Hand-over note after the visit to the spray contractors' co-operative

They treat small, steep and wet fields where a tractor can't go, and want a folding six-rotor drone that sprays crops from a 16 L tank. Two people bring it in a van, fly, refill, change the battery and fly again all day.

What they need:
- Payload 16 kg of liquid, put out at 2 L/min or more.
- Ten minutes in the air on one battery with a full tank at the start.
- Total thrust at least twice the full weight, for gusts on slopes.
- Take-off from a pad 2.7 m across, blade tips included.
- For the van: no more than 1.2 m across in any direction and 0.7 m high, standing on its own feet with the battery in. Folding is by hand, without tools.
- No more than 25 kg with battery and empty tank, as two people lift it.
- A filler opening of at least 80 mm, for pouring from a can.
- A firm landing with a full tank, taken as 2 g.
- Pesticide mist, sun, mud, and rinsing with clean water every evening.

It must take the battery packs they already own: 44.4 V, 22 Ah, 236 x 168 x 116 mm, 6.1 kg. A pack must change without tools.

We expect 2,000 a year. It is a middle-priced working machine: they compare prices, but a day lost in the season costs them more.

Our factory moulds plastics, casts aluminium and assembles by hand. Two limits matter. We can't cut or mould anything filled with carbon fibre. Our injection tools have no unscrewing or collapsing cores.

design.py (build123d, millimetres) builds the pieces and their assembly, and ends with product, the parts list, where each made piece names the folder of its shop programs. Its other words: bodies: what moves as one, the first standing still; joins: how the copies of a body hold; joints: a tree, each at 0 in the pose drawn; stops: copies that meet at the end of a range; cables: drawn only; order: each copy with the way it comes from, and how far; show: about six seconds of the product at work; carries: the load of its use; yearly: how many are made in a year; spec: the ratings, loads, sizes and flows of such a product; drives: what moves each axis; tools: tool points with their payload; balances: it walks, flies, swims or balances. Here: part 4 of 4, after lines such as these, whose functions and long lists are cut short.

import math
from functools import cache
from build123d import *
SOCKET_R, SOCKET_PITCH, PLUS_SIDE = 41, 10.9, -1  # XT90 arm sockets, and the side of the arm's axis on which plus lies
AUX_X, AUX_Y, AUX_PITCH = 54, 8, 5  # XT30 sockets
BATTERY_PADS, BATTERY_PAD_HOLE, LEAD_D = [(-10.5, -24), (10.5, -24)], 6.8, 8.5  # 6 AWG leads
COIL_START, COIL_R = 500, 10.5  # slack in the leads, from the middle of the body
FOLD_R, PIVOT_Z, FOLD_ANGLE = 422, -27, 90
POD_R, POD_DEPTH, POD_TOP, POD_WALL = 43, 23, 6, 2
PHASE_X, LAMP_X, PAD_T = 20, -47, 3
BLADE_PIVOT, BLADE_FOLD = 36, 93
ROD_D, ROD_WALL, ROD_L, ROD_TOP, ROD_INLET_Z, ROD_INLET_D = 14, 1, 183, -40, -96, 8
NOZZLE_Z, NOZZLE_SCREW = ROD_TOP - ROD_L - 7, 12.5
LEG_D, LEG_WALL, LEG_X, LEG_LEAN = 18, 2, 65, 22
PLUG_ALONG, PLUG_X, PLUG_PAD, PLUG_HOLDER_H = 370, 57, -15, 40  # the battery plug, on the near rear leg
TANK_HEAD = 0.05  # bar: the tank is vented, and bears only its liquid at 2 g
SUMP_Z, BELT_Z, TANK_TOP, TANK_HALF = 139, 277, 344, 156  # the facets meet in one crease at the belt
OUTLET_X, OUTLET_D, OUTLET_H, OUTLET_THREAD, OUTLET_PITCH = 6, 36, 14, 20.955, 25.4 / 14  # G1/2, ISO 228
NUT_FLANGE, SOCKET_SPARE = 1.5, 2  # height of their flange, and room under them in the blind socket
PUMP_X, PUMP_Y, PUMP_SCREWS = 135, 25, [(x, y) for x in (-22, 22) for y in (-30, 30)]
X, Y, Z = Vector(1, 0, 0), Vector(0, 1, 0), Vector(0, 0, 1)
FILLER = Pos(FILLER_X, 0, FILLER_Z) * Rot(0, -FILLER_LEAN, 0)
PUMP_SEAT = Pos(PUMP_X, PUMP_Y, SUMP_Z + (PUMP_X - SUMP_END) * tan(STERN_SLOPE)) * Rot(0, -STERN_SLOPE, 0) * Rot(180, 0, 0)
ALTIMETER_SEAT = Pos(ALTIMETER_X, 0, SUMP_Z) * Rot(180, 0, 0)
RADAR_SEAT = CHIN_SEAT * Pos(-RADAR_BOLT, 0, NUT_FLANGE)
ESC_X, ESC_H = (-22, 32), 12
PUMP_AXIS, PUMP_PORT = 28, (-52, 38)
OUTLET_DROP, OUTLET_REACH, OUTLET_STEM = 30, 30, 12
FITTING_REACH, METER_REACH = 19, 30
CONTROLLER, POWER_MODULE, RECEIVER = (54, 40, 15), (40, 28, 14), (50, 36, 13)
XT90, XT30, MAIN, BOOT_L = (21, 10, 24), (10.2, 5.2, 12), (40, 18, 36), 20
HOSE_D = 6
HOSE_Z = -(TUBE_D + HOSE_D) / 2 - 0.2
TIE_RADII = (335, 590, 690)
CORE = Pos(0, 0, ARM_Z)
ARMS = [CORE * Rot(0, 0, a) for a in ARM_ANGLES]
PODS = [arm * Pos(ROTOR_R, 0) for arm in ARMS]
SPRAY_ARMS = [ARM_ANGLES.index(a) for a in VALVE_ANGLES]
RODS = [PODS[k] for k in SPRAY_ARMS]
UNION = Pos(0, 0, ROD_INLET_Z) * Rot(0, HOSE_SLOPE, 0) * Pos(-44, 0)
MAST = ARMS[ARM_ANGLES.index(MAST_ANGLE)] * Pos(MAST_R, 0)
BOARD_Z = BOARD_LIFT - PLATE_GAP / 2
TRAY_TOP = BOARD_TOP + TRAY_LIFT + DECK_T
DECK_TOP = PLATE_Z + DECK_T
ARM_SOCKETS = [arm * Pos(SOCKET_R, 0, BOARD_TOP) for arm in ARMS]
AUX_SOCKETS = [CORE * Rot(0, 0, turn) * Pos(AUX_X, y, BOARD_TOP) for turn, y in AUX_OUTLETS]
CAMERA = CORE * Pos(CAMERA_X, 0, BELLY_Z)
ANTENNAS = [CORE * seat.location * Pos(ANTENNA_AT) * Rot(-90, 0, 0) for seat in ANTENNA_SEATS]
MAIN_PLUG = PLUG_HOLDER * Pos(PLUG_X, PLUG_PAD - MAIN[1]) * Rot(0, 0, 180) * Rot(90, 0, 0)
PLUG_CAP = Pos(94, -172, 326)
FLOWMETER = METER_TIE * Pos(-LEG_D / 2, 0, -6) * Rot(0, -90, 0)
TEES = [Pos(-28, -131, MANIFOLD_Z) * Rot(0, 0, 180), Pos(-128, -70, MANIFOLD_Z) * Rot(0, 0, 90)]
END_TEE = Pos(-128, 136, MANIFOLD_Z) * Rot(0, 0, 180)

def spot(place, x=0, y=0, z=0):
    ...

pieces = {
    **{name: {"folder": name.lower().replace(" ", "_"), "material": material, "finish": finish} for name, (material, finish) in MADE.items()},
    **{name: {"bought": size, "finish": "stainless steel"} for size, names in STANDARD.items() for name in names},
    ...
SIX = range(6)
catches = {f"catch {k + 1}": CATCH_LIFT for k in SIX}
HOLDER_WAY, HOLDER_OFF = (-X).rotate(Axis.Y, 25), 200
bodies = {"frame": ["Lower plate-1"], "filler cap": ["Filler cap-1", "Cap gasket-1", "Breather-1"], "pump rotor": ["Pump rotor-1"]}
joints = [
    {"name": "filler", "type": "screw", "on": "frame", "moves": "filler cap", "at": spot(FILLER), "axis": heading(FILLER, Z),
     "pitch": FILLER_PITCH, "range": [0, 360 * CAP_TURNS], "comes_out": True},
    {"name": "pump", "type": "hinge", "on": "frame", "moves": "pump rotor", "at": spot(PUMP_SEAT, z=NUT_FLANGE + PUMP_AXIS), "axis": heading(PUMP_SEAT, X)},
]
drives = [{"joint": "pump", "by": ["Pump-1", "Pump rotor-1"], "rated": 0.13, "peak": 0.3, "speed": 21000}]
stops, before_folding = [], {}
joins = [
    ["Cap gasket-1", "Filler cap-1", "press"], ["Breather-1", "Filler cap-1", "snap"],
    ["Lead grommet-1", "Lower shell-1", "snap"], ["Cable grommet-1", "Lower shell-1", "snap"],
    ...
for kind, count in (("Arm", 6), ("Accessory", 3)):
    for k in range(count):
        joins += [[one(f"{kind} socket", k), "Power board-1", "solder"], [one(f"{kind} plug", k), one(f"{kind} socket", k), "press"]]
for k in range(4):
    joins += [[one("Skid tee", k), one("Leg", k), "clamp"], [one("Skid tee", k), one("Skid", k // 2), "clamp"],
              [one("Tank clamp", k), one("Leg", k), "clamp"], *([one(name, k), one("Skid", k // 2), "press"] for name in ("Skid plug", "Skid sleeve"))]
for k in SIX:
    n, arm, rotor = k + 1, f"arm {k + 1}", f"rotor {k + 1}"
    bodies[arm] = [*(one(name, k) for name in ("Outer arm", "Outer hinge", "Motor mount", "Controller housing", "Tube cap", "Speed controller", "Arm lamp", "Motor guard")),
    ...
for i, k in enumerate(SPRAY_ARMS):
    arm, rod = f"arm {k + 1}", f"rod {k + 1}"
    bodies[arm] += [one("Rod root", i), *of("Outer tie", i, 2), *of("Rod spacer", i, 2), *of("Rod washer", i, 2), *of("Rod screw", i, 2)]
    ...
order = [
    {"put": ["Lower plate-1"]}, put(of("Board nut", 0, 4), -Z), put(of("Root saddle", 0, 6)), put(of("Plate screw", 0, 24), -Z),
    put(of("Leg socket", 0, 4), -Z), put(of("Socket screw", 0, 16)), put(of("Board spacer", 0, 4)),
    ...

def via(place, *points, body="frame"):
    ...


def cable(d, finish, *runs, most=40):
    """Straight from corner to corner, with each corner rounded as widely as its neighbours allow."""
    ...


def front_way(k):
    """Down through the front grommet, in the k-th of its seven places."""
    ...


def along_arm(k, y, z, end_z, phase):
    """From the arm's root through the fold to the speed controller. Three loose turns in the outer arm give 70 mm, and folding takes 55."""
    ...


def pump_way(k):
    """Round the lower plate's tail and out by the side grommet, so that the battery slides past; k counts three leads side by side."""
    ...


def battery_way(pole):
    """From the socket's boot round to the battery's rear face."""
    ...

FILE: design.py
def port(place, way, reach=FITTING_REACH, lead=30, body="frame"):
    return via(place, way * (reach - 8), way * (reach + lead), body=body)


# Rails: 44.4 V from the battery through its plug and two 6 AWG leads to the power board: 100 A in hover, 150 A at the drives' rating,
#        and 6 x 60 A at their peak, which plug and leads bear for 10 s. The battery's gauge reports current and charge by a CAN lead
#        through the plug's signal pins, and the flight controller throttles back to 180 A after that time.
#        5 V 3 A and 12 V 2 A from the power module to the flight controller, which passes them on to radio and sensors.
# Motors 1 to 6: an 80 A controller in each pod; two 12 AWG leads from an XT90 socket, a pulse lead from the flight controller,
#        three phase leads to the motor. The controller also feeds the arm lamp. There are no brakes or encoders.
# Pump: own driver; 44.4 V 1.5 A from a fused XT30 socket, pulse lead from the flight controller.
# Camera: fused XT30 socket, video lead to the receiver. Antennas: a coaxial lead each to the receiver.
# Satellite puck, both radars (CAN), flowmeter (pulses) and receiver: one lead each to the flight controller.
# Stop: the radio disarms the drives, and pulling the battery plug isolates them.
RED, BLACK, HOSE = "red rubber", "black rubber", "#d9d9d2 plastic"
LEAD_COLOURS = ((PLUS_SIDE, RED), (-PLUS_SIDE, BLACK))
WORLD, PUMP_FOOT = Location(), PUMP_SEAT * Pos(0, 0, NUT_FLANGE)
FC_X, FC_Z, RADIO_X, RADIO_Z = CONTROLLER[0] / 2 - 2, TRAY_TOP + 6, RECEIVER[0] / 2 - 2, DECK_TOP + 7
PLUG_END, PLUG_MID = 1.6 * MAIN[2] + BOOT_L, MAIN[1] / 2
cables = []
for k in SIX:
    arm = f"arm {k + 1}"
    for side, colour in LEAD_COLOURS:
        y, z = side * SOCKET_PITCH / 2, XT90[1] / 2
        cables += [cable(4.5, colour, via(ARM_SOCKETS[k], (1.6 * XT90[2], y, z), (52, y, z)), along_arm(k, side * 3.6, -3, -12, 90 - side * 120))]
    end = CORE * Rot(0, 0, 180 * (k in (1, 2, 3)))
    y = (4, -12, -7)[k % 3]
    turn = [(44, -72, FC_Z)] if k % 3 == 1 else []
    cables += [cable(2.5, "grey rubber", via(end, (FC_X, y, FC_Z), (44, y, FC_Z), *turn), via(ARMS[k], (84, 0, FC_Z)), along_arm(k, 0, 2, -9.5, 90)),
               cable(13, "black fabric", via(ARMS[k], (330, 0, -1.5), (385, 0, 3)), via(ARMS[k], (COIL_START - 40, 0, 3), body=arm)),  # braided sleeve through the fold
               cable(1.5, BLACK, via(PODS[k], (ESC_X[0], 0, -13), (LAMP_X, 0, -12), (LAMP_X, 0, 6 - POD_DEPTH), body=arm))]
    cables += [{"d": 3.5, "finish": BLACK, "through": [[arm, spot(PODS[k], PHASE_X, y, z), [0, 0, 1]] for z in (POD_WALL - POD_DEPTH + ESC_H, POD_TOP)]}
               for y in (-4, 0, 4)]
for side, colour in LEAD_COLOURS:
    x, pole, under = side * 4.5, side * 9, BOARD_Z - LEAD_D / 2
    cables += [
        cable(LEAD_D, colour, via(CORE, (*BATTERY_PADS[side > 0], under), (x, -50, under), (x, -85, -29), (x, -122, -29), (x, -149, -29), (x, -149, -75)),
              via(MAIN_PLUG, (LEG_X + PLUG_X - x, pole, PLUG_MID), (PLUG_END, pole, PLUG_MID))),
        cable(LEAD_D, BLACK, battery_way(pole)),
    ]
cables += [
    cable(2.5, BLACK, via(CORE, (-FC_X, -14, 13), (-44, -14, 13), (-44, -70, 13), (-12.5, -90, 4), (-12.5, -90, -30), (-14.5, -104, -30), (-14.5, -128, -30), (-12, -144, -30), (-12, -144, -75)),
          via(MAIN_PLUG, (LEG_X + PLUG_X, 0, PLUG_MID), (PLUG_END, 0, PLUG_MID))),
    cable(2.5, BLACK, battery_way(0)),
]
aux_leads = [via(socket, (1.6 * XT30[2], 0, XT30[1] / 2), (38, 0, XT30[1] / 2)) for socket in AUX_SOCKETS]
cables += [
    cable(3.5, BLACK, aux_leads[1], via(CORE, (92, AUX_Y, 15), (58, 42, 15), (36, 42, 10), (POWER_MODULE[0] / 2 - 2, 42, 10))),
    cable(3, BLACK, via(CORE, (POWER_MODULE[0] / 2 - 2, 33, FC_Z), (42, 33, FC_Z), (42, 12, FC_Z), (FC_X, 12, FC_Z))),
    cable(2.5, BLACK, via(CORE, (RADIO_X, -10, RADIO_Z), (40, -10, RADIO_Z), (40, -42, RADIO_Z), (40, -42, 14), (40, -14, 14), (FC_X, -14, 14))),
    cable(2.5, BLACK, via(CORE, (FC_X, 1, 13), (130, 1, 13)), pump_way(0), via(WORLD, (140, -162, 205), (228, -70, 138)),
          via(PUMP_FOOT, (92, 4, PUMP_AXIS), (68, 4, PUMP_AXIS))),
    cable(4.5, BLACK, aux_leads[0], pump_way(1), via(WORLD, (138, -163, 200), (234, -72, 134)), via(PUMP_FOOT, (99, -4, PUMP_AXIS), (68, -4, PUMP_AXIS))),
    cable(2.5, BLACK, via(CORE, (FC_X, -2, FC_Z), (138, 4, FC_Z)), pump_way(2), via(WORLD, (100, -170, 222)), via(FLOWMETER, (0, 24, 0), (0, LEG_D / 2, 0))),
    cable(3, RED, aux_leads[2], front_way(0), via(CAMERA, (0, 30, -20), (0, 30, 0)), most=18),
    cable(2.5, BLACK, via(CORE, (-RADIO_X, 0, RADIO_Z), (-158, 0, RADIO_Z), (-158, 0, 8)), front_way(3), via(CAMERA, (0, -30, -20), (0, -30, 0))),
    cable(3, BLACK, via(CORE, (-FC_X, -4, 13), (-139, -4, 13)), front_way(5)[1:], via(MAST, (-80, -12, -68), (-52, 8, -38), (-42, 30, -16), (-14, 22, 26), (-12, 0, 50), (-12, 0, 95))),
    cable(3, BLACK, via(CORE, (-FC_X, 0, 13), (-141, 0, 13)), front_way(6)[1:], via(WORLD, (-142, 60, 415), (-92, 148, 350), (-126, 178, 265), (-205, 96, 185)),
          via(RADAR_SEAT, (-9, -24, 106), (-9, 0, 106), (-9, 0, 86))),
    cable(3, BLACK, via(CORE, (-FC_X, 4, 13), (-139, 4, 13)), front_way(1)[1:], via(WORLD, (-138, 60, 419), (-87, 148, 350), (-112, 170, 265), (-100, 157, 185)),
          via(ALTIMETER_SEAT, (0, -70, 11), (0, -33.4, 11))),
    cable(2, BLACK, via(MAIN_PLUG, (40, -MAIN[0] / 2, 4), (40, -28, 4)), via(PLUG_CAP, (0, 0, 10), (0, 0, 0))),
    *(cable(1.8, BLACK, via(CORE, (-RADIO_X, 8 * side, RADIO_Z), (-156, 8 * side, RADIO_Z), (-156, 8 * side, 8)), front_way(3 - side),
            via(CORE, (-140, 158 * side, -46), (-122, 162 * side, 4)), via(antenna, (0, 0, 30), (0, 0, 8))) for side, antenna in zip((-1, 1), ANTENNAS)),
]

# Liquid: sump, strainer, 12 mm hose, pump, 8 mm hose, flowmeter, three tees, 6 mm hoses, unions, four nozzles. The hoses are polyurethane, 10 bar.
#         The tips pass 2.4 L/min at 3 bar and 2.9 at 4.5 bar; beyond that the pump's relief valve returns the rest to its inlet.
PUMP_HEAD = PUMP_FOOT * Pos(PUMP_PORT[0], 0, PUMP_AXIS)
cables += [
    cable(12, HOSE, port(Pos(OUTLET_X, 0, SUMP_Z - OUTLET_DROP), Y, OUTLET_REACH, 55 + PUMP_Y), port(PUMP_HEAD, -Y, PUMP_PORT[1], 47)[::-1]),
    cable(8, HOSE, port(PUMP_HEAD, Y, PUMP_PORT[1], 70 + PUMP_Y), port(FLOWMETER, -X, METER_REACH, 45)[::-1]),
    cable(8, HOSE, port(FLOWMETER, X, METER_REACH), port(TEES[0], -X, lead=42)[::-1]),
    cable(8, HOSE, port(TEES[0], X, lead=81), port(TEES[1], -X)[:1]),
    {"d": 8, "finish": HOSE, "through": [["frame", spot(TEES[1], 11), [0, 1, 0]], ["frame", spot(END_TEE, 0, 11), [0, 1, 0]]]},
]
feeds = [port(END_TEE, -X, lead=100), port(END_TEE, X), port(TEES[1], Y), port(TEES[0], Y)]

for k, feed, lance in zip(SPRAY_ARMS, feeds, RODS):
    arm, rod, union = f"arm {k + 1}", f"rod {k + 1}", lance * UNION
    cables += [
        cable(HOSE_D, HOSE, feed, via(ARMS[k], (295, 0, HOSE_Z - 0.5), (352, 0, HOSE_Z), (385, 0, -50)),
              via(ARMS[k], (470, 0, -50), (550, 0, HOSE_Z), (TIE_RADII[2], 0, HOSE_Z), (718, 0, HOSE_Z), body=arm), port(union, -X, lead=10, body=rod)[::-1]),
        cable(HOSE_D, HOSE, port(union, X, body=rod)[:1], via(lance, (0, 0, ROD_INLET_Z), (0, 0, NOZZLE_Z), body=rod), most=10),
    ]

product = {
    "name": "Six-rotor crop sprayer, 16 L",
    "yearly": 2000,
    "pieces": pieces, "bodies": bodies, "joins": joins, "joints": joints, "stops": stops, "drives": drives, "cables": cables, "order": order,
    "balances": True,
    "tools": [{"on": "Tank-1", "at": [0, 0, 250], "payload_kg": 16}],
    "carries": [{"on": ["Tank-1"], "newtons": 235}],  # liquid, battery, tank and pump
    "show": [
        {"move": catches, "seconds": 0.3},
        {"move": before_folding, "seconds": 0.5},
        *({"move": {f"fold {k + 1}": angle for k in SIX}, "seconds": 1} for angle in (FOLD_ANGLE, 0)),
        {"move": dict.fromkeys(before_folding, 0), "seconds": 0.5},
        {"move": dict.fromkeys(catches, 0), "seconds": 0.3},
        {"move": {f"holder {k + 1}": HOLDER_OFF for k in SIX}, "seconds": 0.5},
        {"move": {f"blade {k + 1}{letter}": BLADE_FOLD for k in SIX for letter in "ab"}, "seconds": 0.7},
        {"move": {"pump": 2160, **{f"rotor {k + 1}": -1440 if k % 2 else 1440 for k in SIX}}, "seconds": 2.5, "steady": True},
    ],
    "spec": {
        "grams": 21600,  # 15.5 kg dry and a 6.1 kg battery, tank empty
        "volts": 44.4, "watts": 4400, "run_hours": 0.17,
        "loads": [{"on": "Motor mount-1", "newtons": 150, "way": [0, 0, 1], "at": spot(PODS[0])},  # one rotor's peak thrust
                  {"in": "Tank-1", "bar": TANK_HEAD}],
        "flows": [{"of": "water", "bar": TANK_HEAD, "in": spot(FILLER), "out": [OUTLET_X, OUTLET_REACH - 2, SUMP_Z - OUTLET_DROP], "bore": 8}],
    },
}
